**Kick-off: folding manual treadmill for small flats**

Many of our customers want to walk indoors but have no free socket near the spot and no room to leave a machine standing. We will offer them a folding treadmill without a motor: the walker drives the belt. Plan for 20,000 a year.

In use it must:
- carry a walker of 110 kg anywhere on the walking surface, without yielding or tipping;
- give a clear, supported walking surface of at least 300 x 800 mm;
- offer at least two slopes, none steeper than 16 per cent;
- offer at least six levels of resistance that can be changed while walking, stay where they are set and need no replacement parts;
- show time, speed, distance, calories and pulse, running on AA cells;
- stand firm when the user pushes or pulls the handrails with 150 N, and take 550 N downward on the handhold in front if the user stumbles.

Open, it may be 1,500 mm long.

Folded, it has to pass through an 800 mm doorway and stand beside a wardrobe: at most 1,500 mm high, 750 mm wide and 600 mm deep. One person folds it and rolls it away, so folding may take no more than 100 N of lift, and the machine may weigh no more than 28 kg. Folded and held at its foot, it must not open when it is pulled at the top with 150 N.

It lives indoors on a flat floor. Expect sweat on whatever the hands touch, and dust underneath.

The price decides whether this sells. Aim for a cost of 75 euros ex works, packed. Materials, processes and suppliers are open. Please come back with a layout, the load cases behind it, and an honest list of what you could not meet.

---

## What a 110 kg walker does

The walker weighs 110 x 9.81 = 1,079 N. I allow 1.5 times that for a heavy step: 1,620 N. It can land mid-belt, on one edge while the user mounts, or over the rear roller. I set the belt at about 300 N a run, so each roller sees 600 N.

## Main choices

| Question | Chosen | Rejected | Why |
|---|---|---|---|
| Folding | Deck swings up between fixed uprights | Uprights fold onto the deck | That leaves about 1,200 mm on the floor; 600 is allowed |
| Walking bed | Belt on an oiled board | Bed of rollers | 800 mm at a pitch of 40 needs 20 rollers and 40 bearings; too dear |
| Resistance | Magnets near a turning rim | Friction pad | Pads wear and need replacing |
| Magnets | Ferrite | Neodymium | Cost; the price is a light brake |
| Frame | Steel tube | Aluminium | Cost; the price is mass |

## Folding into a wardrobe's depth

The deck hangs on two M10 pivots, 265 mm above the floor and 92 mm behind the front roller. As it folds, its front end swings down on a radius of about 170 mm. It stays some 95 mm off the floor and clears the base, which is 55 mm high. The flywheels lie ahead of the pivots and help to balance the deck.

A sprung 12 mm pin catches the folded deck by itself. A pull of 150 N at the deck's top puts 150 x 958 / 535 = 269 N on it. Two wheels at the rear of the base touch the floor only when the machine is tipped.

## A deck that doesn't yield

- **Side tubes, 40 x 20 x 1.5.** The whole step lands on one tube, midway between pivot and foot contact, 890 mm apart: 1,620 x 890 / 4 = 360 N m, over 1,630 mm3, gives 221 MPa. S235 yields at 235.
- **Cross tubes, 30 x 20 x 1.5.** A step in the middle of 470 mm gives 1,620 x 470 / 4 / 840 = 227 MPa, ignoring the help of the board and the welded ends.
- **Board, 15 mm MDF.** The five cross tubes leave 165 mm clear. With 200 mm of the board's width working, the stress is 1,620 x 165 / 4 / 7,500 = 9 MPa. With every second tube left out it would be 19, which leaves nothing in hand against the 20 or so that common MDF stands.
- **Pivots.** Each bolt clamps a sleeve against a bush in the deck. The step acts 17 mm from that joint and bends it with 1,620 x 17 / 336 = 82 MPa; a preload of 15 kN presses it shut with 126.

A 0.6 mm phenolic laminate, wetted with silicone oil, is the sliding face.

## Keeping the belt moving, and slowing it

Between steps something must carry the belt on. Two iron flywheels sit on the 55 mm front roller. Each rim has about 0.73 kg at a mean radius of 65 mm, which acts at the belt like 4 kg, so 8 kg for the pair.

The right flywheel carries an aluminium ring. Seven ferrite blocks on a swinging steel shoe face it across 1.5 mm at the strongest level. A knob on the right upright winds in up to 17 mm of cable and draws the shoe away; a sprung ball is there to hold each of eight levels. I estimate 23 N at the belt at 5 km/h, still to be tested.

## Three slopes from two feet

The pivot height is fixed, so the rear feet set the slope. Each foot turns on an M8 bolt, and a 6 mm detent pin holds it. The slopes are 10.6, 12.3 and 14.5 per cent. The walker's weight alone moves the belt if friction on the board stays below the slope, 0.106 at the flattest; otherwise the feet push the rest.

With the walker over the rear roller, one foot takes about 1.6 kN, 83 mm behind its bolt. The pin, at 40 mm, sees 3.3 kN; its double shear rating is 17.

A rib in each foot meets the fork at the 14.5 per cent setting and ends the swing there, so the feet stay out when folded. Stowed against the deck, they would let it down to 101.7 degrees, where the star knob doesn't fit; that is 20.7 per cent.

The deck ends close behind the feet, so that it doesn't tip. If it were 100 mm longer, a walker standing over the rear roller at the end of its travel would bring 1,079 N x 0.159 m = 172 N m at the flattest slope, and a heavy step 258, against an estimated 180 that hold the front down. As it is, the step brings 1,620 x 0.059 = 96. The forks are cut back to pass under the end caps; their two 60 mm welds, 2 mm thick, see 1,600 x 67 / 2,400 = 45 MPa.

## A stand that doesn't rock

Pivots alone would let the stand rock against the deck. A star knob therefore clamps the deck to a lug on the left upright, 53 mm from the pivot. The lug's slot, 12.5 x 14.5 mm, takes the M10 stud at every slope.

The front bar plugs 53 mm into the handrails. One screw a side draws it down on the rail's mouth and another draws its tail up, so a stumbling user's weight bears tube on tube. 550 N at its middle gives 102 MPa. The bar lies behind the front pads, so this load doesn't tip the stand forward.

## Materials and processes at 20,000 a year

| Pieces | Material | Process | What it asks of the shape |
|---|---|---|---|
| Base, uprights, rails, bar, deck frame | S235 tube | Sawn, bent, drilled, welded, powder coated | Bend radii at least twice the depth |
| Saddles, tabs, forks, console plate, cable anchor, shoe | DC01 sheet | Stamped, formed | One thickness |
| Lug, striker | S235 | Stamped | Flat blanks |
| Rollers | S235 tube | Ends bored, zinc plated | Stepped seats |
| Axles; lock pin | C45; free-cutting steel | Turned, zinc plated | Standard grooves, chamfers |
| Shoe pin | C10C | Cold headed | Steps that fall away from the hexagon |
| Flywheels | Cast iron | Sand cast, turned | Draft, stock on fits |
| Brake ring, bearing caps | Aluminium 6061 | Turned | Round forms |
| Board | MDF, phenolic laminate | Routed, bonded | Stock thickness |
| Side rails | PVC | Extruded | One section |
| Hood, covers, end caps, console | ABS | Moulded | Even walls, draft |
| Feet; knob; wheels | PA6-GF30; acetal; PA6 | Moulded | Draft |
| Pulse plates; springs | Stainless 304 | Pressed; coiled | Thin sheet; plain coils |

**Bought:** belt, 6201 bearings, circlips, magnets, brake cable, detent pins, star knob, grips, reed sensor, LCD, cell holder, wall strap and hook, and fasteners.

## Order of assembly

1. Weld and coat the frames. Fit pads and wheels to the base, and the lock pin to the left upright.
2. Press flywheels and caps into the rollers and slide in the axles. Then press in the bearings, which hold the axles' thicker middle between them, and add circlips.
3. Put the slack belt over the frame and pass board and rollers through it. Drop the rear axle in through its notches, then screw down board and side rails.
4. Fit end caps and tension screws; track the belt.
5. Fit shoe, spring, cable adjuster, sensor, hood and feet.
6. Bolt the uprights to the base. Couple their leads to the front bar's; fit bar, covers, brake knob and console.
7. Hang the deck and couple the sensor's lead.
8. Fold the deck until the pin catches, and screw in the star knob.

## Check against the brief

| Target | Verdict |
|---|---|
| 110 kg without yielding | To be tested: the steel frame reaches 227 MPa of 235 by calculation; fatigue, welds, side rails and plastic feet still have to be worked out |
| No tipping | Met by calculation: at the flattest slope, a heavy step over the rear roller at the end of its travel brings 1,620 x 0.059 = 96 N m against an estimated 180 |
| Surface 300 x 800 | Met: 340 x 816 |
| Two slopes, 16 per cent at most | Met: three, up to 14.5 |
| Six levels, nothing to replace | Eight, without contact; their force is to be tested, and the ball's hold against the cable has to be worked out from both springs |
| Display on AA cells | Two AA cells are fitted; the five readings are to be tested |
| 150 N on the rails | **Missed** for now: one clamp is estimated to hold 200, too little in hand for a joint that can slip; a second has to be worked out |
| 550 N on the front handhold | Bar met, 102 MPa of 235; joint to be tested |
| Open length 1,500 | Met: about 1,205 at the flattest slope |
| Folded 1,500 x 750 x 600 | Met: 1,314 x 660 x 515, which also passes the 800 mm doorway |
| Lift 100 N | To be tested; estimated 64 |
| 28 kg | **Missed**: estimated 29.1, and the second clamp will add 0.3. Aluminium tube would save mass but costs more: would the buyer take 29.4? |
| Folded pull of 150 N | Pin met: 269 N, 7.5 mm out, bends it with 269 x 7.5 / 170 = 12 MPa, and its steel yields above 200; striker and welds to be tested |
| Sweat and dust | Coated steel, stainless pulse plates; to be tested |
| 75 euros | Not costed; quotes for 20,000 a year are needed before release. Steel tube, slider board and ferrite serve it |

Weak spots I accept, save where I name a change or a question:
- The board, five cross tubes and locks cost mass.
- The slopes span only 6.1 to 8.2 degrees.
- A jump onto the rear can lift the front. Over the roller that takes 180 / 0.059 = 3,050 N, on the end caps only 180 / 0.1 = 1,800. This stays open: the feet must move back, or the buyer must say whether jumps count.
- The brake can't hold the belt at rest, so the user must hold the rails when mounting, and start with both feet on the side rails. A label on the console, below the keys, and the manual say so. I still have to ask the buyer whether that is enough or the belt needs a lock.
- A hard shove can slip the clamp until the stud meets the slot's end. Its 4.5 mm of play allows up to 4.9 degrees of rock. A second lug and knob, on the right upright, must double the hold. That lug would take up 4 of the 4.5 mm of side play that the welded deck has there, so I still have to work out how both knobs can draw tight, and a new way for the brake cable inside the upright. The model below lacks this second clamp, and can't be released without it.
- Only a bond and their own pull hold the magnets; this needs a test.
- Standing free, the folded machine tips before a pull of 150 N is reached. A strap and a wall hook, each rated for 500 N, therefore have to come in the box; neither is in the model yet. The strap goes round the front bar, 1,187 mm up, where the pull puts at most 150 x 1,314 / 1,187 = 166 N on it. The manual tells the user to fit them before the machine is first stood up folded.

design.py (build123d, millimetres) builds the pieces and their assembly, and ends with product, the parts list, where each made piece names the folder of its shop programs. Its other words: bodies: what moves as one, the first standing still; joins: how the copies of a body hold; joints: a tree, each at 0 in the pose drawn; stops: copies that meet at the end of a range; couples: gears, screws, belts and cables; followers: pushed along until they touch; springs: their two ends; cables: drawn only; order: each copy with the way it comes from, and how far; show: about six seconds of the product at work; comes_out: pulls right out; along: threaded on before the wire is fixed; in_place: wound, tied or threaded where it sits; carries: the load of its use; yearly: how many are made in a year; spec: the ratings, loads, sizes and flows of such a product; turn: leaves its place by turning; tolerances: datums, sizes and fits that matter, by piece. Part 1 of 3:

FILE: design.py
"""Folding manual treadmill with a magnetic brake, folded. The walker faces +x; the right side is at -y."""
from itertools import groupby
from math import acos, asin, atan2, cos, degrees, hypot, radians, sin, tan

from build123d import *


X, Y, Z = Vector(1, 0, 0), Vector(0, 1, 0), Vector(0, 0, 1)
UP, DOWN = (Align.CENTER, Align.CENTER, Align.MIN), (Align.CENTER, Align.CENTER, Align.MAX)
CUT = Mode.SUBTRACT
RIGHT, LEFT = SIDES = (-1, 1)
WALL, TUBE_R = 1.5, 3  # steel tube: wall and outer corner radius
SKIN, DRAFT = 2, 1  # wall and draft of the small mouldings

# Base
TRACK = 290  # middle of the machine to the middle of an upright
BASE_W, BASE_H, BASE_REAR, BASE_FRONT, BASE_BEND = 20, 40, -184, 198, 60
PAD_D, PAD_FOOT, PAD_H, PAD_SEAT = 20, 16, 15, 6
BASE_Z = PAD_H + BASE_H / 2
PADS = [(x, s * y) for x, y in ((-140, TRACK), (BASE_FRONT, 165)) for s in SIDES]
TIE_X, TIE_W, TIE_H = -94, 30, 20
WHEEL_X, WHEEL_Z, WHEEL_D, WHEEL_W, WHEEL_HUB = -175, 26, 40, 14, 16.5
NOTCH_W, NOTCH_END = 15, -152  # opening under each wheel
SADDLE_L, SADDLE_W, SADDLE_H, SADDLE_T, SADDLE_BOLT = 62, 25.4, 38, 2.5, 20.5
SADDLE_TOP = PAD_H + BASE_H + SADDLE_T

# Uprights, rails and front bar; TOP is where a rail crosses its upright, with X along the rail
POST_W, POST_T, KNEE_Z, KNEE_R, LEAN, POST_TOP = 50, 25, 978, 300, 11, 182
POST_IN, POST_OUT = TRACK - POST_T / 2, TRACK + POST_T / 2
POST_END = 11.5  # the coped end, below the rail's axis
TOP = Pos(0, 0, KNEE_Z) * Rot(0, -LEAN, 0) * Pos(0, 0, POST_TOP)
RAIL_D, RAIL_BEND, RAIL_LOW, RAIL_HEEL, RAIL_SLANT, RAIL_END = 32, 65, 917, -175, 60, 45
COPE_DEEP, COPE_W, COPE_R = 3, 25.2, 2  # the rail's lower end straddles the upright, and is welded all round
BAR_D, BAR_BEND, BAR_START, BAR_FRONT = 28, 70, -8, 177
PLUG_D, PLUG_BORE, PLUG_L, BAR_BOLT = 24.8, 13, 52, 17  # the tapped plug in each end of the bar
RAIL_LEAD, RAIL_LEAD_D = -15.5, 14  # where the sensor's lead enters the rail
# One bolt draws the bar down on the rail's mouth and one draws its tail up, so that a walker's weight bears tube on tube
BAR_MID, BAR_SLOPE = (BAR_START + RAIL_END) / 2, (RAIL_D - 2 * WALL - BAR_D) / (RAIL_END - BAR_START)
BAR_BOLTS = [(BAR_MID - way * BAR_BOLT, way) for way in (1, -1)]  # along the rail, from above or below
BAR = TOP * Pos(BAR_MID, 0, 0) * Rot(0, degrees(BAR_SLOPE), 0) * Pos(-BAR_MID, 0, 0)
GRIP_D, GRIP_FROM, GRIP_TO = 35, 47, 45
COVER_L, COVER_R, COVER_CROWN, COVER_BOSS = 89, 22, 1.5, -40
COVER_NECK = [(-60, 28.5, 15.5), (-35, 30, 16), (-12, 38, 17)]  # level, half length, half width
COVER_FOOT, COVER_SEAT = -57, 2.5
COVER_GATE = (COVER_NECK[0][1] - SKIN / 2, 0, COVER_FOOT)  # on the free lower edge, so that the seam closes
PULSE_X, PULSE_L, PULSE_R, PULSE_RIM, PULSE_LOW, PULSE_RIB, PULSE_WIRE = -109, 104, 18.6, 0.9, 3, 11, 15
PULSE_FOOT = 0.55 + WALL - RAIL_D / 2
PLATE_L, PLATE_W, PLATE_T = 42, 24, 0.4
PIVOT_Z, BUSH_D, SLEEVE_D, SLEEVE_BORE, END_PLAY = 265, 20, 16, 10.2, 0.5
AXIS_HOLE = 8.3  # for an M8 bolt on which a wheel or a foot turns
CABLE_Z, GROMMET_HOLE = 110, 10  # where the cables leave the uprights
COUPLING_D, COUPLING_L = 5.5, 22  # plugs in the leads, small enough for the grommets

# Clamp: a knob draws the deck's lock bush tight against the lug on the left upright, both open and folded
LUG_X, LUG_T, LUG_R, LUG_HOLE = -53, 4, 13, 12.5
LUG_SLOT = 14.5  # the rear hole is a slot, which takes the M10 stud at all three slopes
LUG_TIE = -34  # the lead's tie sits nearer the upright, clear of the knob and the bush
LUG_HALF, LUG_TOP = 19, 66  # the part that laps the upright, round the pivot
BUSH_EDGE, BUSH_LEAD_IN = 0.3, 1.5  # chamfers of the pivot bushes, and of the lock bush, which rides onto the lug
LUG_Y = POST_IN - LUG_T
STAR_D, STAR_H, STAR_HUB, STAR_COLLAR, STAR_STUD, STAR_PITCH, STAR_TURNS = 50, 34, 18, 10, 20, 1.5, 31

# Fold lock: a spring pin in the left upright rides up the deck's striker, and drops in as the striker's finger meets the buffer
LOCK_Z, LOCK_D, LOCK_STEM, LOCK_PLAY, LOCK_NOSE, LOCK_OUT, LOCK_GUIDE, LOCK_PULL = 800, 12, 8, 0.2, 1.5, 7.5, 13, 8
HOUSING_D, HOUSING_Y, HOUSING_L, HOUSING_DEEP, BUFFER_D, BUFFER_WALL, BUFFER_L = 17.8, 267.5, 36.5, 32.5, 24, 3.35, 9
LOCK_SPRING_D, LOCK_WIRE, LOCK_FREE, LOCK_THREAD, LOCK_RELIEF = 11.5, 1, 27, 10, 4.6
STRIKER = [(-23, 0, 2), (18, 0, 1), (18, 4.8, 2), (9, 10.5, 2), (LOCK_D / 2 + 0.6, 10.5, 0.8), (LOCK_D / 2 + 0.6, 4, 1), (-BUFFER_D / 2, 4, 2), (-BUFFER_D / 2, 20.5, 1), (-19, 20.5, 3)]

# Deck, upright as folded: x is its height and z its length
DECK_Y, DECK_H, DECK_W, DECK_FRONT, DECK_REAR = 245, 40, 20, 150, 1202
DECK_IN, DECK_OUT = DECK_Y - DECK_W / 2, DECK_Y + DECK_W / 2
BOARD_TOP, BOARD_T, BOARD_W, BOARD_FRONT, BOARD_REAR, BOARD_R = 21, 15, 400, 215, 1138, 3
LAMINATE_T = 0.6  # the board's sliding face, wetted with silicone oil
BOARD_HOLE, LAMINATE_HOLE = 4.5, 6.5  # the laminate has room to grow round the screws
BOARD_LOW = BOARD_TOP - LAMINATE_T - BOARD_T
RUNG_H, RUNG_W, RUNGS, SCREW_Y = 20, 30, [339 + 195 * i for i in range(5)], 187  # cross tubes
DECK_SCREWS = [(s * SCREW_Y, z) for s in SIDES for z in RUNGS]
STRIP_TOP, STRIP_IN, STRIP_T, STRIP_L, STRIP_Z = 28, 176, 2.5, 814, (RUNGS[0] + RUNGS[-1]) / 2
BELT_W, BELT_T = 340, 1.4
GUIDE_D, GUIDE_Y, GUIDE_BEND = 5, 178, 7
GUIDE_LEG = (RUNG_W + GUIDE_D) / 2
GUIDE = [(2, -GUIDE_LEG), (-15, -GUIDE_LEG), (-46, 0), (-15, GUIDE_LEG), (2, GUIDE_LEG)]
FRONT_X, FRONT_Z, FRONT_D, FRONT_END = -4.5, 173, 55, 205  # front roller
REAR_Z, REAR_D, REAR_TRAVEL = 1173, 42.4, 20
BEARING_BORE, BEARING_D, BEARING_W, BEARING_Y = 12, 32, 10, 215  # bearing 6201
CLIP_GROOVE, CLIP_SLOT = 11.5, 1.1  # circlip DIN 471 12 x 1
AXLE_D, AXLE_END, AXLE_SLOT, JOURNAL, AXLE_FLOAT = 14, 252, 12.4, 11.99, 0.3
ENTRY_Z, ENTRY_W, ENTRY_DEEP, ENTRY_R = REAR_Z - REAR_TRAVEL / 2, 15, 18.3, 4.5  # the rear axle drops in here while the belt is slack
CAP_SPIGOT, CAP_WEB, REAR_BORE, PRESS = 13, 3, 39.9, 0.05  # bearing caps, and the interference in both rollers
BEARING_SEAT, SHOULDER_D = 31.98, 25  # housing of a bearing 6201
REAR_END = BEARING_Y - CAP_WEB
FLY_D, FLY_W, FLY_RIM, FLY_WEB, FLY_HUB = 140, 25, 60, 5, 48
RING_D, RING_W, RING_PLAY = 146, 30, 0.08  # the right flywheel's aluminium rim, in which the eddy currents run
SPIGOT_L, FRONT_BORE = 18, 52.4
PICKUP_R, PICKUP_D, PICKUP_T = 65, 6, 3  # speed magnet
SENSOR_Z, LOOP_Z = 236, 205  # the sensor, and the slack loop in its lead
CAP_Z, CAP_L, CAP_H, CAP_W, CAP_SCREW, CAP_WELL = 1137, 86, 49, 26.2, 12, 19
CAP_DRAFT, CAP_FLOOR, CAP_GROOVES, GUARD_R, GUARD_Y = 0.6, 3, 9, 30.5, 42
THRUST_T, TENSION_HOLE = 3, 6.6  # the plate that takes the belt's pull into a side tube
CAP_TOP = DECK_REAR + THRUST_T + CAP_FLOOR
HOOD_X, HOOD_Y, HOOD_WALL, HOOD_EDGE = 27, 259.8, 2.5, 7
HOOD = [(0, 97), (38, 109), (60, 136), (68, 172), (57, 227), (35, 281), (14, 314), (0, 322)]  # height over the rim, place
HOOD_ROWS = [(0, 0.66), (45, 0.66), (90, 0.66), (130, 0.69), (165, 0.85), (200, 0.99), (232, 1), (264, 1)]  # y, share of that height
HOOD_SCREW_X, HOOD_SCREWS = 35, (189, 272)
TAB_T, TAB_LOW, TAB_HIGH, TAB_L = 2, 12, 43, 107
TAB_Z = sum(HOOD_SCREWS) / 2

# Incline feet, about their pivots: X toward the deck, Y rearward
FOOT_X, FOOT_Z, FOOT_L, FOOT_TIP, FOOT_W, FOOT_CHEEK, FOOT_GAP = -60, 1089, 109, 17, 29.8, 4, 20.6
FOOT = [(0, 0, 21), (29, 15, 12), (-41, 55, 80), (0, FOOT_L, FOOT_TIP), (-16, 24, 12)]  # the circles that its outline wraps
FOOT_HOLES = [(0, FOOT_L, 9), (17, 67, 10)]
FOOT_DISC = 29  # the ring round its bolt
PIN_R, PIN_ANGLE, FOOT_STEPS = 40, 44, (32, 47, 62)  # three slopes, the steepest first; at the flattest the feet still stand well under the walker
PIN_D, PIN_GRIP, PIN_PULL = 6, 30, 34  # the detent pin, and how far it is drawn to free a foot
FORK_T, FORK_FRONT = 2, -14
FORK = [(FORK_FRONT, 0), (46, 0), (46, 6), (52, 12), (52, 60, 10), (FORK_FRONT, 53, 17)]  # along the deck, depth; its end passes under the end cap

# Brake, about the front axle
GAP, MAGNET_T, MAGNET_W, MAGNETS, MAGNET_PITCH, MAGNET_FROM = 1.5, 9, 28, 7, 11.7, 91
SHOE_T, SHOE_W, SHOE_Y, SHOE_FROM, SHOE_TO, SHOE_FLAT, EYE_R, EYE_CURL = 2.5, 28, -217, 90, 176.5, 5, 3.2, 270
SHOE_R = RING_D / 2 + GAP + MAGNET_T
EYE = Vector(SHOE_R - EYE_R, SHOE_FLAT).rotate(Axis.Z, SHOE_TO)
EYE_X, EYE_Z = FRONT_X + EYE.X, FRONT_Z + EYE.Y
TAIL_X, TAIL_TOP = SHOE_FLAT + SHOE_T, 122
STOP_Y, STOP_Z, STOP_SLOT, WIRE_Y, WIRE_Z = -210, 113, 14, -225, 110  # the stop screw that sets the magnets' gap, and the wire
WIRE_HOLE_Z = WIRE_Z - 6.5  # the tail rises as it swings: the wire pulls straight at half its stroke
NIPPLE_D, KEYHOLE_D, KEYHOLE_W, KEYHOLE_L = 4, 4.5, 2.5, 6  # the wire hooks into the tail
ARM, ARM_END = 20, -94
# The shoe swings on a plain pin, greased; its tapped body passes the arm's inner wall, and the bolt draws it against the outer one
SHOE_PIN_D, SHOE_PIN_BODY, SHOE_PIN_FLATS, SHOE_PIN_HEX, SHOE_PIN_TAP, SHOE_PLAY = 6, 9, 10, 3, 11, 0.2
SHOE_CLIP_GROOVE, SHOE_CLIP_SLOT = 5, 0.75  # E-clip DIN 6799 5
SHOE_PIN_Y = WALL - DECK_OUT
SHOE_PIN_SEAT, SHOE_PIN_CLIP = [SHOE_Y + s * (SHOE_W / 2 + SHOE_PLAY) - SHOE_PIN_Y for s in SIDES]
SHOE_PIN_L = SHOE_PIN_CLIP + 3
ANCHOR_X, ANCHOR_Z, ANCHOR_W, ANCHOR_L, ANCHOR_H, ANCHOR_T = -50, 314, 34, 58, 42, 2.5
ANCHOR_STOP_D = 5  # tapped M5
SPRING_D, SPRING_WIRE, SPRING_FREE = 8, 0.8, 66
SPRING_L = FRONT_X + TAIL_X - ANCHOR_X - ANCHOR_T

# Tension control, on the right upright: Z outward, Y up the tube
CONTROL = TOP * Pos(0, -TRACK - POST_T / 2, -100) * Rot(90, 0, 0)
CASE_W, CASE_H, CASE_DEEP, CASE_FLOOR, CASE_WING = 56, 50, 15, 2.5, 20
KNOB_D, KNOB_TOP, KNOB_RIBS, DIAL_D = 56, 35, 12, 42
KNOB_Z = CASE_DEEP + 0.3
DIAL_FLAT = 20.5  # a flat at the dial's foot keeps its gate clear of the knob
LEVEL_8, LEVELS = 28, (0, 12, 24, 36, 48, 60, 78, 134)  # pointer angle at level 8, and the turn from there to each level
SPINDLE_D, SPINDLE_H, SPINDLE_SEAT, DRUM_D, WIRE_D, WIRE_LEVEL = 9.5, 22, 18.5, 13.4, 1.2, 4.6
FINGER_AT, FINGER_W, FINGER_R, NIPPLE_HOLE, BUTTRESS_L, BUTTRESS_T = 30, 7, 12.5, 3.2, 13, 3
BALL_D, DETENT_R, DETENT_AT, DIMPLE_D, FLANK, DETENT_WIRE, DETENT_FREE = 5, 19, 225, 3.7, 35, 0.7, 11  # greased
BALL_Z = KNOB_Z + DIMPLE_D / 2 * tan(radians(FLANK)) - BALL_D / 2 / cos(radians(FLANK))
DETENT_L = BALL_Z - BALL_D / 2 - CASE_FLOOR
WIND_R = (DRUM_D + WIRE_D) / 2
SHEATH_STOP, SHEATH_HOLE = -9, -21  # where the sheath ends, and where it enters the upright
SHEATH_BEND, SHEATH_SLOT_W, SHEATH_SLOT_L = 20, 6, 20  # its least radius, and its way through the case
SHOE_RATIO = WIND_R / WIRE_Z

# Console: X up its face, Z out of it, the seam at Z = 0
CONSOLE_TILT, CONSOLE_BAR_X, CONSOLE_BAR_Z = 33, 26, 41
CONSOLE = Pos((BAR * Pos(BAR_FRONT, 0, 0)).position) * Rot(0, -CONSOLE_TILT, 0) * Pos(-CONSOLE_BAR_X, 0, CONSOLE_BAR_Z)
CONSOLE_PLAN = [(0, 70, 15), (110, 115, 70), (184, 92, 45)]  # one side: x, y, radius
BELLY_PLAN = [(12, 52, 12), (100, 78, 40), (152, 70, 20)]
FACE_Z, BRIM_Z, BELLY_Z = 9, -5, -21
LEDGE_REAR, LEDGE_FRONT, LEDGE_LIP, LEDGE_W, LEDGE_Z = 7, 43, 55, 112, 23
LEDGE_SCREWS = [(30, s * 35) for s in SIDES]
FILM_FRONT, FILM_W, FILM_T = 162, 128, 0.25
LABEL_X, LABEL_L, LABEL_W = 68, 22, 110  # between the ledge and the keys
TRIM, TRIM_H, TRIM_AT, TRIM_PEGS = [(-38, 0, 6.5), (44, 0, 3.5)], 4, (50, 80), (-30, 30)
TRIM_ANGLE = degrees(atan2(CONSOLE_PLAN[1][1] - CONSOLE_PLAN[0][1], CONSOLE_PLAN[1][0]))
LCD_X, LCD_Z, LCD_W, LCD_H, LCD_T, LCD_PINS, LCD_PITCH, LCD_VIEW = 133, 3.6, 60, 24, 2.8, 16, 2.54, (57, 20)
LCD_ROW = LCD_H / 2 + LCD_PITCH / 2
KEY_X, KEY_D, KEYS = 92, 20, (-24, 0, 24)  # three keys under the overlay
PCB_X, PCB_L, PCB_W, PCB_T, PCB_Z, PCB_HOLE = 104, 88, 96, 1.6, -0.8, 2.5
PULSE_PLUG, SPEED_PLUG, CELL_PLUG = 0, 20, 36  # along the board's rear edge
PCB_SCREWS = [(x, s * y) for x, y in ((80, 14), (132, 41)) for s in SIDES]
SHELL_SCREWS = [(x, s * y) for x, y in ((70, 86), (166, 55)) for s in SIDES]
BAY_X, BAY_L, BAY_W, BAY_DEEP, DOOR_L, DOOR_W, DOOR_T, DOOR_SCREW = 90, 34, 60, 15.5, 41, 86, 1.5, 38
INSERT_D, INSERT_L = 4, 6  # brass heat-set inserts M3 take the door's screws
BAY_HOLE, BAY_HOLE_D = (80, 25), 7.5  # passes the holder's JST PH plug
CELL_D, CELL_L, CELL_PITCH, CELL_Z = 14.3, 50.3, 15, 8.15  # AA cell
MOUNT_X, MOUNT_Y, MOUNT_W, MOUNT_T = 46, 20, 70, 2
COLLAR_X, COLLAR_D, RIB_T, RIB_TOP = 56, 16, 1.3, -4.5  # the leads' way in, and the ribs in the back
MOUNT = [(8, 0), (68, 0), (68, 7, 1.5), (42, 15, 2), (8, 15, 2)]  # along the console, depth


def facing(point, z, x=None):
    """The place at a point whose own Z, and X if it matters, lie along the given directions."""
    return Location(Plane(point, z_dir=z, x_dir=x))


def polar(r, angle):
    return r * cos(radians(angle)), r * sin(radians(angle))


def point(place, *at):
    return (place * Pos(*at)).position


def outline(corners):
    """A face from corners (x, y) and rounded corners (x, y, radius)."""
    face = Face(Wire.make_polygon([c[:2] for c in corners]))
    for c in corners:
        if len(c) == 3:
            face = face.fillet_2d(c[2], [face.vertices().sort_by_distance((*c[:2], 0))[0]])
    return face if face.normal_at().Z > 0 else -face


def both_sides(corners):
    return corners + [(x, -y, *r) for x, y, *r in reversed(corners)]


def wrap(circles, grow=0):
    """The face inside a band drawn anticlockwise round circles (x, y, radius)."""
    ring = list(zip(circles, circles[1:] + circles[:1]))
    ways = [degrees(atan2(b[1] - a[1], b[0] - a[0]) - acos((a[2] - b[2]) / hypot(b[0] - a[0], b[1] - a[1]))) for a, b in ring]
    on = lambda c, angle: Vector(c[:2]) + Vector(polar(c[2] + grow, angle))
    edges = []
    for (a, b), before, way in zip(ring, ways[-1:] + ways, ways):
        edges += [Edge.make_three_point_arc(on(a, before), on(a, before + (way - before) % 360 / 2), on(a, way)), Edge.make_line(on(a, way), on(b, way))]
    return Face(Wire(edges))


def drill(holes):
    """Cuts holes (entry, direction, diameter, depth) in the part that is being built; a tapped one has its thread after these."""
    for at, along, d, depth, *_ in holes:
        with Locations(facing(at, along)):
            Cylinder(d / 2, depth, align=UP, mode=CUT)


def boss(d, start, end, mode=Mode.ADD, draft=0.6):
    """A drafted round boss or hole along Z, d across at its narrow end."""
    with Locations(facing((0, 0, start), Z * (end - start))):
        Cone(d / 2 + abs(end - start) * tan(radians(draft)), d / 2, abs(end - start), align=UP, mode=mode)


def revolved(profile):
    with BuildPart() as part:
        with BuildSketch(Plane.XZ):
            add(outline(profile))
        revolve(axis=Axis.Z)
    return part.part


def box_section(w, h):
    with BuildSketch() as section:
        RectangleRounded(w, h, TUBE_R)
        RectangleRounded(w - 2 * WALL, h - 2 * WALL, TUBE_R - WALL, mode=CUT)
    return section.sketch


def round_section(d, wall=WALL):
    with BuildSketch() as section:
        Circle(d / 2)
        if wall:
            Circle(d / 2 - wall, mode=CUT)
    return section.sketch


def straight_tube(section, start, end, holes=()):
    with BuildPart() as tube:
        with BuildSketch(Plane.XY.offset(start)):
            add(section)
        extrude(amount=end - start)
        drill(holes)
    return tube.part


def bent_tube(section, corners, radius, holes=()):
    """The section's X lies in the plane of the bends."""
    a, b, c = map(Vector, corners[:3])
    with BuildPart() as tube:
        with BuildLine() as path:
            FilletPolyline(*corners, radius=radius)
        with BuildSketch(Plane(a, z_dir=b - a, x_dir=(b - a).cross(c - b).cross(b - a))):
            add(section)
        sweep(path=path.line)
        drill(holes)
    return tube.part


def channel(width, t, cheek):
    """Sheet bent to a U, with an inner radius of t: the web lies on Z = 0, and both cheeks have the given side view."""
    with BuildPart() as part:
        with BuildSketch(Plane.YZ):
            add(outline([(-width / 2, 0, 2 * t), (width / 2, 0, 2 * t), (width / 2, 100), (width / 2 - t, 100), (width / 2 - t, t, t), (t - width / 2, t, t), (t - width / 2, 100), (-width / 2, 100)]))
        extrude(amount=200, both=True)
        with BuildSketch(Plane.XZ):
            add(cheek)
        extrude(amount=width, both=True, mode=Mode.INTERSECT)
    return part.part

# ---- Stand

BASE_PATH = [(BASE_REAR, -TRACK, 0), (BASE_FRONT, -TRACK, 0), (BASE_FRONT, TRACK, 0), (BASE_REAR, TRACK, 0)]
BASE_HOLES = [((x, y, -BASE_H / 2), Z, 3.3, 5) for x, y in PADS]
BASE_HOLES += [((0, s * TRACK, -BASE_H / 2), Z, 6.6, BASE_H + 4) for s in SIDES]  # hold the base while its wheel openings are cut
for s in SIDES:
    outer, inner = s * (TRACK + BASE_W / 2), s * (TRACK - BASE_W / 2)
    BASE_HOLES += [((WHEEL_X, outer, WHEEL_Z - BASE_Z), -s * Y, 8.2, BASE_W + 4)]
    BASE_HOLES += [((k * SADDLE_BOLT, y, 0), way * Y, d, 7) for k in SIDES for y, way, d in ((outer, -s, 11.5), (inner, s, 9))]


def make_base():
    with BuildPart() as base:
        add(bent_tube(box_section(BASE_W, BASE_H), BASE_PATH, BASE_BEND, BASE_HOLES))
        with BuildSketch(Plane.XY.offset(-BASE_H / 2)):
            with Locations(*[(BASE_REAR, s * TRACK) for s in SIDES]):
                SlotOverall(2 * (NOTCH_END - BASE_REAR), NOTCH_W)
        extrude(amount=TUBE_R, mode=CUT)
    return base.part

def make_base_tie():
    return straight_tube(box_section(TIE_W, TIE_H), BASE_W / 2 - TRACK, TRACK - BASE_W / 2)


def make_pad():
    return revolved([(2.2, 0), (PAD_D / 2, 0), (PAD_FOOT / 2, -PAD_H, 2), (4.7, -PAD_H), (4.5, -PAD_SEAT), (2.2, -PAD_SEAT)])


def make_wheel():
    r, half, hub = WHEEL_D / 2, WHEEL_W / 2, WHEEL_HUB / 2
    side = [(AXIS_HOLE / 2, hub), (7, hub), (7.2, 1.5, 1), (r - 3.5, 1.5, 1), (r - 3.3, half), (r - 0.2, half, 2)]
    return revolved(side + [(r, 0)] + both_sides(side)[len(side):])


def make_saddle():
    with BuildSketch() as cheek:
        add(outline([(-SADDLE_L / 2, 0), (SADDLE_L / 2, 0), (SADDLE_L / 2, SADDLE_H, 3), (-SADDLE_L / 2, SADDLE_H, 3)]))
        with Locations(*[(k * SADDLE_BOLT, SADDLE_TOP - BASE_Z) for k in SIDES]):
            RectangleRounded(8.5, 8.5, 1.25, mode=CUT)  # for the square neck of an M8 carriage bolt
    return channel(SADDLE_W, SADDLE_T, cheek.sketch)


POST_PATH = [(0, 0, SADDLE_TOP), (0, 0, KNEE_Z), point(TOP, 0, 0, -POST_END)]
ALONG_RAIL, ACROSS_RAIL = X.rotate(Axis.Y, -LEAN), Z.rotate(Axis.Y, -LEAN)


def upright_holes(side):
    face, through = POST_T / 2, POST_T + 6
    holes = [((0, face, PIVOT_Z), -Y, SLEEVE_D + 0.5, through), (point(TOP, 0, face, COVER_BOSS), -Y, 12, through), ((0, -side * face, CABLE_Z), side * Y, GROMMET_HOLE, 6)]
    if side == LEFT:
        return holes + [((0, face, LOCK_Z), -Y, HOUSING_D + 0.2, through), ((OPEN_X, face, PIVOT_Z + OPEN_Z), -Y, STAR_HUB + 2, through + 2)]
    return holes + [(point(CONTROL, WIND_R, SHEATH_HOLE, 0) + Y * TRACK, Y, 12, 7), (point(CONTROL, POST_W / 2, 0, -face) + Y * TRACK, -ALONG_RAIL, 3.3, 5)]


def make_upright(side):
    with BuildPart() as post:
        add(bent_tube(box_section(POST_W, POST_T), POST_PATH, KNEE_R, upright_holes(side)))
        with Locations(TOP * Rot(0, 90, 0)):
            Cylinder(RAIL_D / 2, 2 * POST_W, mode=CUT)
    return post.part


RAIL_PATH = [(COPE_DEEP - POST_W / 2, 0, RAIL_LOW), (RAIL_HEEL, 0, RAIL_LOW)]
RAIL_PATH += [Axis(RAIL_PATH[1], Vector(-1, 0, tan(radians(RAIL_SLANT)))).intersect(Plane(TOP)), point(TOP, RAIL_END, 0, 0)]
RAIL_HOLES = [(point(TOP, x, 0, RAIL_D / 2), -ACROSS_RAIL, d, 6) for x, d in [(PULSE_X, 9), (PULSE_X - PULSE_WIRE, 6.5), (PULSE_X + PULSE_WIRE, 6.5)]]
RAIL_HOLES += [(point(TOP, x, 0, -RAIL_D / 2), ACROSS_RAIL, d, 9) for x, d in ((PULSE_X, 3.8), (RAIL_LEAD, RAIL_LEAD_D))]
RAIL_HOLES += [(point(TOP, x, 0, way * RAIL_D / 2), -way * ACROSS_RAIL, 7, 6) for x, way in BAR_BOLTS]


def make_handrail():
    with BuildPart() as rail:
        add(bent_tube(round_section(RAIL_D), RAIL_PATH, RAIL_BEND, RAIL_HOLES))
        with BuildSketch(Plane.XY.offset(RAIL_LOW)):
            RectangleRounded(POST_W, COPE_W, COPE_R)
        extrude(amount=RAIL_D, both=True, mode=CUT)
    return rail.part


BAR_PATH = [(BAR_START, -TRACK, 0), (BAR_FRONT, -TRACK, 0), (BAR_FRONT, TRACK, 0), (BAR_START, TRACK, 0)]
BAR_HOLES = [((x, s * TRACK, way * BAR_D / 2), -way * Z, 6.6, 5) for x, way in BAR_BOLTS for s in SIDES] + [((BAR_FRONT + BAR_D / 2, 0, 0), -X, GROMMET_HOLE, 6)]


def make_front_bar():
    return bent_tube(round_section(BAR_D), BAR_PATH, BAR_BEND, BAR_HOLES)


PLUG_HOLES = [((way * PLUG_D / 2, 0, x - BAR_START), -way * X, 6, 8, "M6") for x, way in BAR_BOLTS]


def make_bar_plug():
    """The leads pass through its bore."""
    return straight_tube(round_section(PLUG_D, (PLUG_D - PLUG_BORE) / 2), 0, PLUG_L, PLUG_HOLES)


def make_grip():
    return bent_tube(round_section(GRIP_D, (GRIP_D - BAR_D) / 2), [(GRIP_FROM, -TRACK, 0), (BAR_FRONT, -TRACK, 0), (BAR_FRONT, -GRIP_TO, 0)], BAR_BEND)


def make_console_plate():
    with BuildSketch() as cheek:
        add(outline(MOUNT))
        with Locations((CONSOLE_BAR_X, CONSOLE_BAR_Z + BELLY_Z)):
            Circle(BAR_D / 2, mode=CUT)
    with BuildPart() as plate:
        add(channel(MOUNT_W, MOUNT_T, cheek.sketch))
        drill([((x, y, 0), Z, d, MOUNT_T) for x, y, d in ((MOUNT_X, -MOUNT_Y, 4.6), (MOUNT_X, MOUNT_Y, 4.6), (COLLAR_X, 0, COLLAR_D + 0.8))])
    return plate.part


def make_lug():
    """About the deck's pivot. The knob passes its rear slot with the deck down, and its upper hole with the deck folded."""
    tip, half = LUG_X - LUG_R, LUG_HALF
    with BuildPart() as lug:
        with BuildSketch():
            add(outline([(tip, 1.5 - LUG_R, LUG_R - 2), (-half, -half), (half, -half, 4), (half, LUG_TOP, 6), (-half, LUG_TOP, 6), (-half, half, 4), (tip, LUG_R - 1.5, LUG_R - 2)]))
            Circle(SLEEVE_D / 2 + 0.25, mode=CUT)
            with Locations((LUG_X, 0)):
                SlotOverall(LUG_SLOT, LUG_HOLE, rotation=90, mode=CUT)
            with Locations((OPEN_X, OPEN_Z)):
                Circle(LUG_HOLE / 2, mode=CUT)
        extrude(amount=LUG_T)
    return lug.part


SLEEVE_L = LUG_T + POST_T + 2 * END_PLAY  # the lug and the left upright locate the deck sideways


def make_pivot_sleeve():
    return straight_tube(round_section(SLEEVE_D, (SLEEVE_D - SLEEVE_BORE) / 2), 0, SLEEVE_L)


def make_lock_housing():
    bore, stem = (LOCK_D + LOCK_PLAY) / 2, (LOCK_STEM + LOCK_PLAY) / 2
    return revolved([(bore, 0), (HOUSING_D / 2, 0), (HOUSING_D / 2, HOUSING_L), (stem, HOUSING_L), (stem, HOUSING_DEEP), (bore, HOUSING_DEEP)])


def make_lock_pin():
    """A nose, a collar that ends the pull, a stem, and M6 for the ball knob."""
    r, stem, stop, end = LOCK_D / 2, LOCK_STEM / 2, HOUSING_DEEP - LOCK_PULL, HOUSING_L + LOCK_THREAD
    return revolved([(0, -LOCK_OUT), (r - LOCK_NOSE, -LOCK_OUT), (r, LOCK_NOSE - LOCK_OUT), (r, LOCK_GUIDE), (stem + 0.5, LOCK_GUIDE), (stem + 0.5, stop), (stem, stop), (stem, HOUSING_L),
                     (LOCK_RELIEF / 2, HOUSING_L), (LOCK_RELIEF / 2, HOUSING_L + 2), (3, HOUSING_L + 2), (3, end - 0.7), (2.3, end), (0, end)])


def make_lock_spring():
    return straight_tube(round_section(LOCK_SPRING_D, LOCK_WIRE), 0, HOUSING_DEEP - LOCK_GUIDE)


def make_buffer():
    return straight_tube(round_section(BUFFER_D, BUFFER_WALL), 0, BUFFER_L)


def make_striker():
    """Stands on the left side tube: a ramp and a catch for the lock pin, and a finger for the buffer."""
    with BuildPart() as striker:
        with BuildSketch():
            add(outline(STRIKER))
        extrude(amount=LUG_T)
    return striker.part


def cover_form(inset=0):
    """Half of the T that covers a rail's joint, on the +Y side; with an inset, the room in it."""
    end, r = COVER_L / 2 - inset, COVER_R - inset
    with BuildPart() as form:
        with BuildSketch():
            with BuildLine():
                Polyline((-end, r), (-end - 2, 0), (end + 2, 0), (end, r))
                ThreePointArc((end, r), (0, r + COVER_CROWN), (-end, r))
            make_face()
        revolve(axis=Axis.X)
        for level, long, wide in COVER_NECK:
            x, y = long - inset, wide - inset
            with BuildSketch(Plane.XY.offset(level)):
                add(outline([(-x - 0.3, -2), (x + 0.3, -2), (x - 0.1, y, 5.5 - inset), (0.1 - x, y, 5.5 - inset)]))
        loft()
        split(bisect_by=Plane.ZX)
        if not inset:
            split(bisect_by=Plane.XY.rotated((DRAFT, 0, 0)).offset(COVER_FOOT))
    return form.part


def cover_room(screw_side):
    """The room in a cover, round the rail, the upright and the screw's boss."""
    with BuildPart() as room:
        add(cover_form(SKIN))
        Cylinder(RAIL_D / 2 + 0.2, COVER_L + 10, rotation=(0, 90, 0))
        with Locations(facing((0, 0, COVER_BOSS), Y)):
            boss(11 if screw_side else 7.5, 15, 0, CUT)
            boss(*((3.8, 0, COVER_SEAT) if screw_side else (2.5, 0, 13)))
    return room.part


def cover_counterbore():
    with Locations(facing((0, 0, COVER_BOSS), Y)):
        boss(7, COVER_R, COVER_SEAT, CUT)


def make_cover(screw_side):
    with BuildPart() as cover:
        add(cover_form())
        add(cover_room(screw_side), mode=CUT)
        if screw_side:
            cover_counterbore()
    return cover.part


def pulse_side_view(low=None):
    """The pulse pad seen from the side; with low, all that lies under it down to that level."""
    end = PULSE_L / 2
    with BuildSketch() as view:
        with BuildLine():
            ThreePointArc((-end, 14.5), (0, PULSE_LOW), (end, 14.5))
            if low:
                Polyline((end, 14.5), (2 * end, 14.5), (2 * end, low), (-2 * end, low), (-2 * end, 14.5), (-end, 14.5))
            else:
                Polyline((end, 14.5), (end - 9, 23), (9 - end, 23), (-end, 14.5))
        make_face()
    return view.sketch


def make_pulse_pad():
    with BuildPart() as pad:
        Cylinder(PULSE_R + PULSE_RIM, PULSE_L, rotation=(0, 90, 0))
        with BuildSketch():  # the plates lie sunk in a rim
            with PolarLocations(0, 2):
                add(pulse_plate_plan(0.2))
        extrude(amount=RAIL_D, mode=CUT)
        Cylinder(PULSE_R, PULSE_L, rotation=(0, 90, 0))
        with BuildSketch(Plane.YZ):  # the rib between the plates
            Circle(PULSE_R + 1.7)
            Rectangle(PLATE_W, 2 * RAIL_D, mode=Mode.INTERSECT)
        extrude(amount=PULSE_RIB / 2, both=True)
        Cylinder(RAIL_D / 2, PULSE_L, rotation=(0, 90, 0), mode=CUT)
        with BuildSketch(Plane.XZ):
            add(pulse_side_view())
        extrude(amount=RAIL_D, both=True, mode=Mode.INTERSECT)
        boss(7.5, RAIL_D / 2 + 1, PULSE_FOOT)  # stands on the rail's floor
        boss(3.8, PULSE_FOOT, 0, CUT)
        boss(2.5, 0, RAIL_D / 2, CUT)
        with Locations(*[(k * PULSE_WIRE, 0) for k in SIDES]):  # collars line the holes for the leads
            boss(6, RAIL_D / 2 + 1, RAIL_D / 2 - 3)
            boss(3, RAIL_D / 2 - 3, PULSE_R + 1, CUT)
    return pad.part


def pulse_plate_plan(grow=0):
    with BuildSketch() as plan:
        Ellipse(PLATE_L + grow, PLATE_W / 2 + grow)
        split(bisect_by=Plane.YZ.offset(PULSE_RIB / 2 + 0.3 - grow))
        fillet(plan.vertices().group_by(Axis.X)[0], 1)
    return plan.sketch


def make_pulse_plate():
    with BuildPart() as plate:
        with BuildSketch(Plane.YZ):
            add(round_section(2 * (PULSE_R + PLATE_T), PLATE_T))
        extrude(amount=PULSE_L)
        extrude(pulse_plate_plan(), amount=RAIL_D, mode=Mode.INTERSECT)
    return plate.part


# ---- Deck

def deck_angle(foot):
    """How far the deck swings down until a foot that is set to this angle stands on the floor."""
    x, z = FOOT_X - FOOT_L * sin(radians(foot)), FOOT_Z - PIVOT_Z + FOOT_L * cos(radians(foot))
    return degrees(acos((FOOT_TIP - PIVOT_Z) / hypot(x, z)) - atan2(-x, z))


OPEN_X, OPEN_Z = polar(-LUG_X, 180 - (deck_angle(FOOT_STEPS[0]) + deck_angle(FOOT_STEPS[-1])) / 2)  # from the pivot: what faces the lug when the deck is down


def side_tube_holes(side):
    face, through = side * DECK_W / 2, DECK_W + 7
    holes = [((0, face, PIVOT_Z), -side * Y, BUSH_D, through), ((0, face, CAP_Z + CAP_SCREW), -side * Y, 3.3, 5), ((DECK_H / 2, 0, FRONT_Z), -X, 6.6, 5)]
    if side == LEFT:  # for the lock bush and the sensor
        holes += [((OPEN_X, face, PIVOT_Z + OPEN_Z), -Y, BUSH_D, through), ((-DECK_H / 2, 0, SENSOR_Z), X, 3.3, 5)]
    return holes


def rear_slot():
    """The rear axle's way in the inner wall (x, z): down from the top face, then rearward."""
    r, front, end = AXLE_SLOT / 2, ENTRY_Z - ENTRY_W / 2, ENTRY_Z + REAR_TRAVEL + AXLE_SLOT / 2
    return [(DECK_H, front), (-r, front, ENTRY_R), (-r, end, ENTRY_R), (r, end, ENTRY_R), (r, front + ENTRY_W), (DECK_H, front + ENTRY_W)]


def make_side_tube(side):
    with BuildPart() as tube:
        add(straight_tube(box_section(DECK_H, DECK_W), DECK_FRONT, DECK_REAR, side_tube_holes(side)))
        with BuildSketch(Plane.XZ.offset(side * DECK_W / 2)):  # slots for the axles
            add(outline(rear_slot()))
            with Locations((FRONT_X, DECK_FRONT)):
                SlotCenterToCenter(2 * (FRONT_Z - DECK_FRONT), AXLE_SLOT, rotation=90)
        extrude(amount=TUBE_R, both=True, mode=CUT)
        with BuildSketch(Plane.YZ.offset(DECK_H / 2)):
            with Locations((-side * DECK_W / 2, ENTRY_Z)):
                RectangleRounded(2 * ENTRY_DEEP, ENTRY_W, ENTRY_R)
        extrude(amount=-TUBE_R, mode=CUT)
    return tube.part


RUNG_HOLES = [((RUNG_H / 2, 0, s * SCREW_Y), -X, 3.3, 5) for s in SIDES]


def make_cross_tube():
    return straight_tube(box_section(RUNG_H, RUNG_W), -DECK_IN, DECK_IN, RUNG_HOLES)


BUSH_L = LUG_Y - END_PLAY - DECK_IN


def make_bush(edge):
    """Tapped M10, for a pivot bolt or the lock knob."""
    r = BUSH_D / 2 - 0.1
    return revolved([(5, 0), (r, 0), (r, BUSH_L - edge), (r - edge, BUSH_L), (5, BUSH_L)])


def make_thrust_plate():
    with BuildPart() as plate:
        with BuildSketch():
            RectangleRounded(DECK_H, DECK_W, TUBE_R)
            Circle(TENSION_HOLE / 2, mode=CUT)
        extrude(amount=THRUST_T)
    return plate.part


def make_hood_tab():
    with BuildPart() as tab:
        with BuildSketch():
            with Locations(((TAB_LOW + TAB_HIGH) / 2, 0)):
                RectangleRounded(TAB_HIGH - TAB_LOW, TAB_L, 3)
            with Locations(*[(HOOD_SCREW_X, z - TAB_Z) for z in HOOD_SCREWS]):
                Circle(3.3 / 2, mode=CUT)
        extrude(amount=TAB_T)
    return tab.part


def make_foot_fork():
    depth = -DECK_H / 2 - FOOT_X
    steps = [polar(PIN_R, PIN_ANGLE + step) for step in FOOT_STEPS]
    with BuildSketch() as cheek:
        add(outline(FORK))
        with Locations((0, depth)):
            Circle(AXIS_HOLE / 2, mode=CUT)
        with Locations(*[(y, depth - x) for x, y in steps]):
            Circle(PIN_D / 2 + 0.15, mode=CUT)
    return channel(DECK_W, FORK_T, cheek.sketch)


def foot_slot():
    """The room between a foot's cheeks, open toward the deck. The end of the back meets the fork's front edge at the last step."""
    (heel_x, heel_y, heel), tip, far = FOOT[-1], FOOT_TIP - FOOT_CHEEK, 90
    back = heel_x - heel + FOOT_CHEEK
    stop = [tuple(Vector(x, FORK_FRONT).rotate(Axis.Z, -FOOT_STEPS[-1]))[:2] for x in (10, 30)]
    with BuildPart() as slot:
        with BuildSketch():
            add(outline([*stop, (far, stop[1][1] - 2), (far, FOOT_L + tip + 2), (1.5 - tip, FOOT_L + tip, tip), (back, heel_y), (-17, -3)]))
        extrude(amount=FOOT_W, both=True)
        with BuildSketch(Plane.XZ):
            add(outline(both_sides([(back - 6, FOOT_GAP / 2), (far, FOOT_GAP / 2 + (far - back) * tan(radians(0.6)))])))
        extrude(amount=2 * FOOT_L, both=True, mode=Mode.INTERSECT)
    return slot.part


def foot_stop():
    """The rib between a foot's cheeks. It meets the fork's lower edge at the first step, and ends the swing toward the deck."""
    front, rear = [Vector(-DECK_H / 2 - FOOT_X - depth, y).rotate(Axis.Z, -FOOT_STEPS[0]) for y, depth, _ in (FORK[-1], FORK[-2])]
    low, high = [front + (rear - front) * share for share in (0.68, 0.75)]
    root = FOOT[-1][0] - FOOT[-1][2] + FOOT_CHEEK
    return outline([(root, low.Y - 0.3), (low.X, low.Y), (high.X, high.Y), (root, high.Y + 0.3)])


def make_foot():
    face = FOOT_W / 2
    with BuildPart() as foot:
        loft([wrap(FOOT), Pos(0, 0, face + 0.8) * wrap(FOOT, -0.4)])
        with BuildSketch(Plane.XY.offset(face)):  # sunk panel inside the rim
            add(wrap(FOOT, -2.5))
        extrude(amount=1, mode=CUT)
        with BuildSketch(Plane.XY.offset(face)):  # the step along its back
            add(wrap(FOOT, -2))
            add(outline([(-40, 0), (-16, 12), (0, 70), (-15, 104), (-40, 104)]), mode=Mode.INTERSECT)
        extrude(amount=0.4)
        with BuildSketch(Plane.XY.offset(face)):
            add(round_section(FOOT_DISC, 2))
        extrude(amount=0.8)
        mirror(about=Plane.XY)
        add(foot_slot(), mode=CUT)
        with BuildSketch():
            add(foot_stop())
        extrude(amount=FOOT_GAP / 2 + 1, both=True)
        holes = [(0, 0, AXIS_HOLE), (*polar(PIN_R, PIN_ANGLE), PIN_D + 0.2), *FOOT_HOLES]
        drill([((x, y, -FOOT_W), Z, d, 2 * FOOT_W) for x, y, d in holes])
    return foot.part

def make_belt_guide():
    return bent_tube(round_section(GUIDE_D, 0), [(x, 0, z) for x, z in GUIDE], GUIDE_BEND)


def make_board(t=BOARD_T, hole=BOARD_HOLE):
    with BuildPart() as board:
        with BuildSketch():
            with Locations(((BOARD_FRONT + BOARD_REAR) / 2, 0)):
                RectangleRounded(BOARD_REAR - BOARD_FRONT, BOARD_W, BOARD_R)
            with Locations(*[(z, y) for y, z in DECK_SCREWS]):
                Circle(hole / 2, mode=CUT)
        extrude(amount=t)
    return board.part


def make_laminate():
    return make_board(LAMINATE_T, LAMINATE_HOLE)


def strip_section():
    """The side rail's section (height, distance from the deck's middle): a screw channel on the board, a tread, a leg and a lip."""
    t, top, low, tube, riser = STRIP_T, STRIP_TOP, BOARD_TOP, DECK_H / 2, SCREW_Y + 6.5
    ribs = [(top + h, y + dy) for y in range(248, 200, -11) for h, dy in ((0, 2), (0.6, 1.4), (0.6, -1.4), (0, -2))]
    return [(low, STRIP_IN), (low, riser + t), (top - t, riser + t), (top - t, DECK_IN + 3), (tube, DECK_IN + 3), (tube, DECK_IN + 3 + t), (top - t, DECK_IN + 3 + t),
            (top - t, DECK_OUT + 0.2), (tube - 1, DECK_OUT + 0.2), (tube - 1, DECK_OUT + t), (top - 1, DECK_OUT + t), (top, DECK_OUT + t - 1), *ribs,
            (top, riser), (low + t, riser), (low + t, STRIP_IN + t), (top, STRIP_IN + t), (top, STRIP_IN)]

STRIP_HOLES = [((BOARD_TOP + STRIP_T, SCREW_Y, z - STRIP_Z), -X, 4.5, 5) for z in RUNGS]


def make_side_rail():
    return straight_tube(outline(strip_section()), -STRIP_L / 2, STRIP_L / 2, STRIP_HOLES)


def make_belt():
    rollers = [(FRONT_X, FRONT_Z, FRONT_D / 2), (0, REAR_Z, REAR_D / 2)]
    with BuildPart() as belt:
        with BuildSketch(Plane.XZ):
            add(wrap(rollers, BELT_T))
            add(wrap(rollers), mode=CUT)
        extrude(amount=BELT_W / 2, both=True)
    return belt.part


def roller(d, end, bore, deep):
    """A tube that is bored at each end for a hub."""
    return revolved(both_sides([(d / 2 - WALL, end - deep), (bore / 2, end - deep), (bore / 2, end), (d / 2, end)]))


FRONT_ROLLER, REAR_ROLLER = (FRONT_D, FRONT_END, FRONT_BORE, SPIGOT_L + 2), (REAR_D, REAR_END, REAR_BORE, CAP_SPIGOT + 2)


def make_front_roller():
    return roller(*FRONT_ROLLER)


def make_rear_roller():
    return roller(*REAR_ROLLER)


FLY_SEAT = BEARING_Y - FRONT_END
FLY_RECESS = [(FLY_HUB / 2, FLY_SEAT + BEARING_W), (FLY_HUB / 2 + 1, FLY_WEB, 4), (FLY_RIM - 1, FLY_WEB, 4), (FLY_RIM, FLY_W)]
FLY_HOLES = [((PICKUP_R, 0, FLY_W), -Z, PICKUP_D + 0.1, PICKUP_T)]


def make_flywheel():
    r, spigot, top = FLY_D / 2, (FRONT_BORE + PRESS) / 2, FLY_SEAT + BEARING_W
    with BuildPart() as wheel:
        add(revolved([(SHOULDER_D / 2, -SPIGOT_L), (spigot - 0.5, -SPIGOT_L), (spigot, 1.5 - SPIGOT_L), (spigot, 0), (r - 0.5, 0), (r, 0.5), (r, FLY_W - 0.5), (r - 0.5, FLY_W), *FLY_RECESS[::-1],
                      (BEARING_SEAT / 2, top), (BEARING_SEAT / 2, FLY_SEAT), (SHOULDER_D / 2, FLY_SEAT)]))
        drill(FLY_HOLES)
    return wheel.part


def make_brake_ring():
    return straight_tube(round_section(RING_D, (RING_D - FLY_D - RING_PLAY) / 2), 0, RING_W)


def make_bearing_cap():
    """Its shoulder seats on the rear roller's end, and its bearing 6201 lies outside the press fit."""
    fit, end = (REAR_BORE + PRESS) / 2, -CAP_WEB - CAP_SPIGOT
    return revolved([(BEARING_SEAT / 2, 0), (BEARING_SEAT / 2, BEARING_W), (REAR_D / 2, BEARING_W), (REAR_D / 2, -CAP_WEB), (fit, -CAP_WEB), (fit, end + 1.5), (fit - 0.5, end), (SHOULDER_D / 2, end), (SHOULDER_D / 2, 0)])


AXLE_HOLES = [((BEARING_BORE / 2, 0, s * DECK_Y), -X, 6, BEARING_BORE + 3, "M6") for s in SIDES]


def make_axle():
    r, groove, shoulder = JOURNAL / 2, BEARING_Y + BEARING_W, BEARING_Y - AXLE_FLOAT
    with BuildPart() as axle:
        add(revolved(both_sides([(0, AXLE_END), (r - 0.5, AXLE_END), (r, AXLE_END - 0.5), (r, groove + CLIP_SLOT), (CLIP_GROOVE / 2, groove + CLIP_SLOT), (CLIP_GROOVE / 2, groove), (r, groove), (r, shoulder), (AXLE_D / 2, shoulder)])))
        drill(AXLE_HOLES)
    return axle.part


CAP_SEAT, CAP_AXLE = DECK_REAR + THRUST_T - CAP_Z, REAR_Z + REAR_TRAVEL / 2 - CAP_Z
CAP_HOLES = [((0, -CAP_W / 2, CAP_SCREW), Y, 4.5, 6)]


def cap_guard(r, start, end, lean):
    """The arch over the rear roller's end, from Y = start to end; its end face leans by lean."""
    slope = tan(radians(CAP_DRAFT)) * CAP_L
    with BuildPart() as guard:
        with BuildSketch(Plane.XZ):
            add(wrap([(0, CAP_AXLE, r), (0, -CAP_AXLE, r + 2)]))
        extrude(amount=CAP_L, both=True)
        with BuildSketch(Plane.YZ):
            add(outline([(start, 0), (end, 0), (end - lean * slope, CAP_L), (start + slope, CAP_L)]))
        extrude(amount=CAP_L, both=True, mode=Mode.INTERSECT)
    return guard.part


def cap_form():
    slope = tan(radians(CAP_DRAFT)) * CAP_L
    with BuildPart() as form:
        with BuildSketch():
            RectangleRounded(CAP_H, CAP_W, 3)
        with BuildSketch(Plane.XY.offset(CAP_L)):
            RectangleRounded(CAP_H - 3, CAP_W - 2 * slope, 3)
        loft()
        fillet(form.edges().group_by(Axis.Z)[-1], 1.5)
        with BuildSketch(Plane.YZ):  # three grooves down the outer face
            add(outline([(-CAP_W, 0), (0.5 - CAP_W / 2, 0), (0.5 + slope - CAP_W / 2, CAP_L), (-CAP_W, CAP_L)]))
        groove = extrude(amount=1, both=True, mode=Mode.PRIVATE)
        with GridLocations(CAP_GROOVES, 0, 3, 1):
            add(groove, mode=CUT)
        add(cap_guard(GUARD_R, DECK_W / 2 + 0.5, GUARD_Y, 1))
        with BuildSketch(Plane.XY.offset(CAP_L)):  # the well for the tension screw
            RectangleRounded(CAP_WELL, DECK_W, 1.5)
        extrude(amount=CAP_SEAT + CAP_FLOOR - CAP_L, taper=DRAFT, mode=CUT)
    return form.part


def make_end_cap():
    wall = 2.1
    with BuildPart() as cap:
        add(cap_form())
        with BuildSketch():
            RectangleRounded(CAP_H - 2 * wall, CAP_W - 2 * wall, 1.5)
        with BuildSketch(Plane.XY.offset(CAP_SEAT)):
            RectangleRounded(DECK_H + 2, DECK_W + 0.4, 1.5)
        loft(mode=CUT)
        with BuildSketch(Plane.XY.offset(CAP_SEAT)):  # cored out beside the well
            with Locations((-16, 0), (16, 0)):
                RectangleRounded(9.5, DECK_W - 0.2, 1.5)
        extrude(amount=CAP_L - CAP_SEAT - wall, taper=DRAFT, mode=CUT)
        add(cap_guard(GUARD_R - SKIN, CAP_W / 2, GUARD_Y + 5, 0), mode=CUT)
        with BuildSketch(Plane.XZ):  # for the axle
            add(wrap([(0, CAP_AXLE, 8), (0, -CAP_AXLE, 10)]))
        extrude(amount=-CAP_W, mode=CUT)
        drill([((0, 0, CAP_SEAT), Z, TENSION_HOLE, CAP_FLOOR), *CAP_HOLES])
    return cap.part


HOOD_HOLES = [((HOOD_SCREW_X - HOOD_X, s * HOOD_Y, z), -s * Y, 4.5, 6) for s in SIDES for z in HOOD_SCREWS]


def hood_form(inset=0):
    """The hood over its rim at X = 0: a hump over each flywheel, and a valley between them; with an inset, the room in it."""
    with BuildPart() as form:
        for y, share in [(-y, share) for y, share in HOOD_ROWS[:0:-1]] + HOOD_ROWS:
            crest = Edge.make_spline([(-6, HOOD[0][1] - 0.7), *[(h * share, z) for h, z in HOOD], (-6, HOOD[-1][1] + 1.5)])
            points = [crest @ (k / 24) + (crest % (k / 24)).rotate(Axis.Z, 90) * inset for k in range(25)]
            with BuildSketch(Plane.XZ.offset(y)):
                with BuildLine():
                    Spline(*points)
                    Line(points[-1], points[0])
                make_face()
        loft()
        side, high = HOOD_Y - inset, 100
        with BuildSketch():
            add(outline(both_sides([(-inset / 2, side), (high, side - high * tan(radians(DRAFT)))])))
        extrude(amount=2 * HOOD[-1][1], mode=Mode.INTERSECT)
        fillet([e for e in form.edges() if abs(e.center().Y) > side - 3 and e.center().X > 10], HOOD_EDGE - inset)
    return form.part


def make_hood():
    with BuildPart() as hood:
        add(hood_form())
        add(hood_form(HOOD_WALL), mode=CUT)
        drill(HOOD_HOLES)
    return hood.part


# ---- Brake

ARM_HOLES = [((0, s * ARM / 2, -DECK_H / 2 - EYE_X), -s * Y, d, 6) for s, d in zip(SIDES, (6.6, SHOE_PIN_BODY + 0.3))]


def make_brake_arm():
    return straight_tube(box_section(ARM, ARM), 0, -DECK_H / 2 - ARM_END, ARM_HOLES)


ANCHOR = facing((ANCHOR_X, ANCHOR_W / 2 - DECK_IN, ANCHOR_Z), -Z, Y)
ANCHOR_STOP, ANCHOR_WIRE = [(y + DECK_IN - ANCHOR_W / 2, 0, ANCHOR_Z - FRONT_Z - z) for y, z in ((STOP_Y, STOP_Z), (WIRE_Y, WIRE_Z))]


def make_cable_anchor(stop=ANCHOR_STOP_D):
    t = ANCHOR_T
    with BuildPart() as anchor:
        with BuildSketch(Plane.YZ):
            add(outline([(0, 0, 2 * t), (ANCHOR_L, 0), (ANCHOR_L, t), (t, t, t), (t, ANCHOR_H), (0, ANCHOR_H)]))
        extrude(amount=ANCHOR_W / 2, both=True)
        fillet(anchor.edges().filter_by(Axis.Y).group_by(Axis.Z)[-1] + anchor.edges().filter_by(Axis.Z).group_by(Axis.Y)[-1], 3)
        drill([(ANCHOR_STOP, Y, stop, t), (ANCHOR_WIRE, Y, 6.4, t)])
    return anchor.part
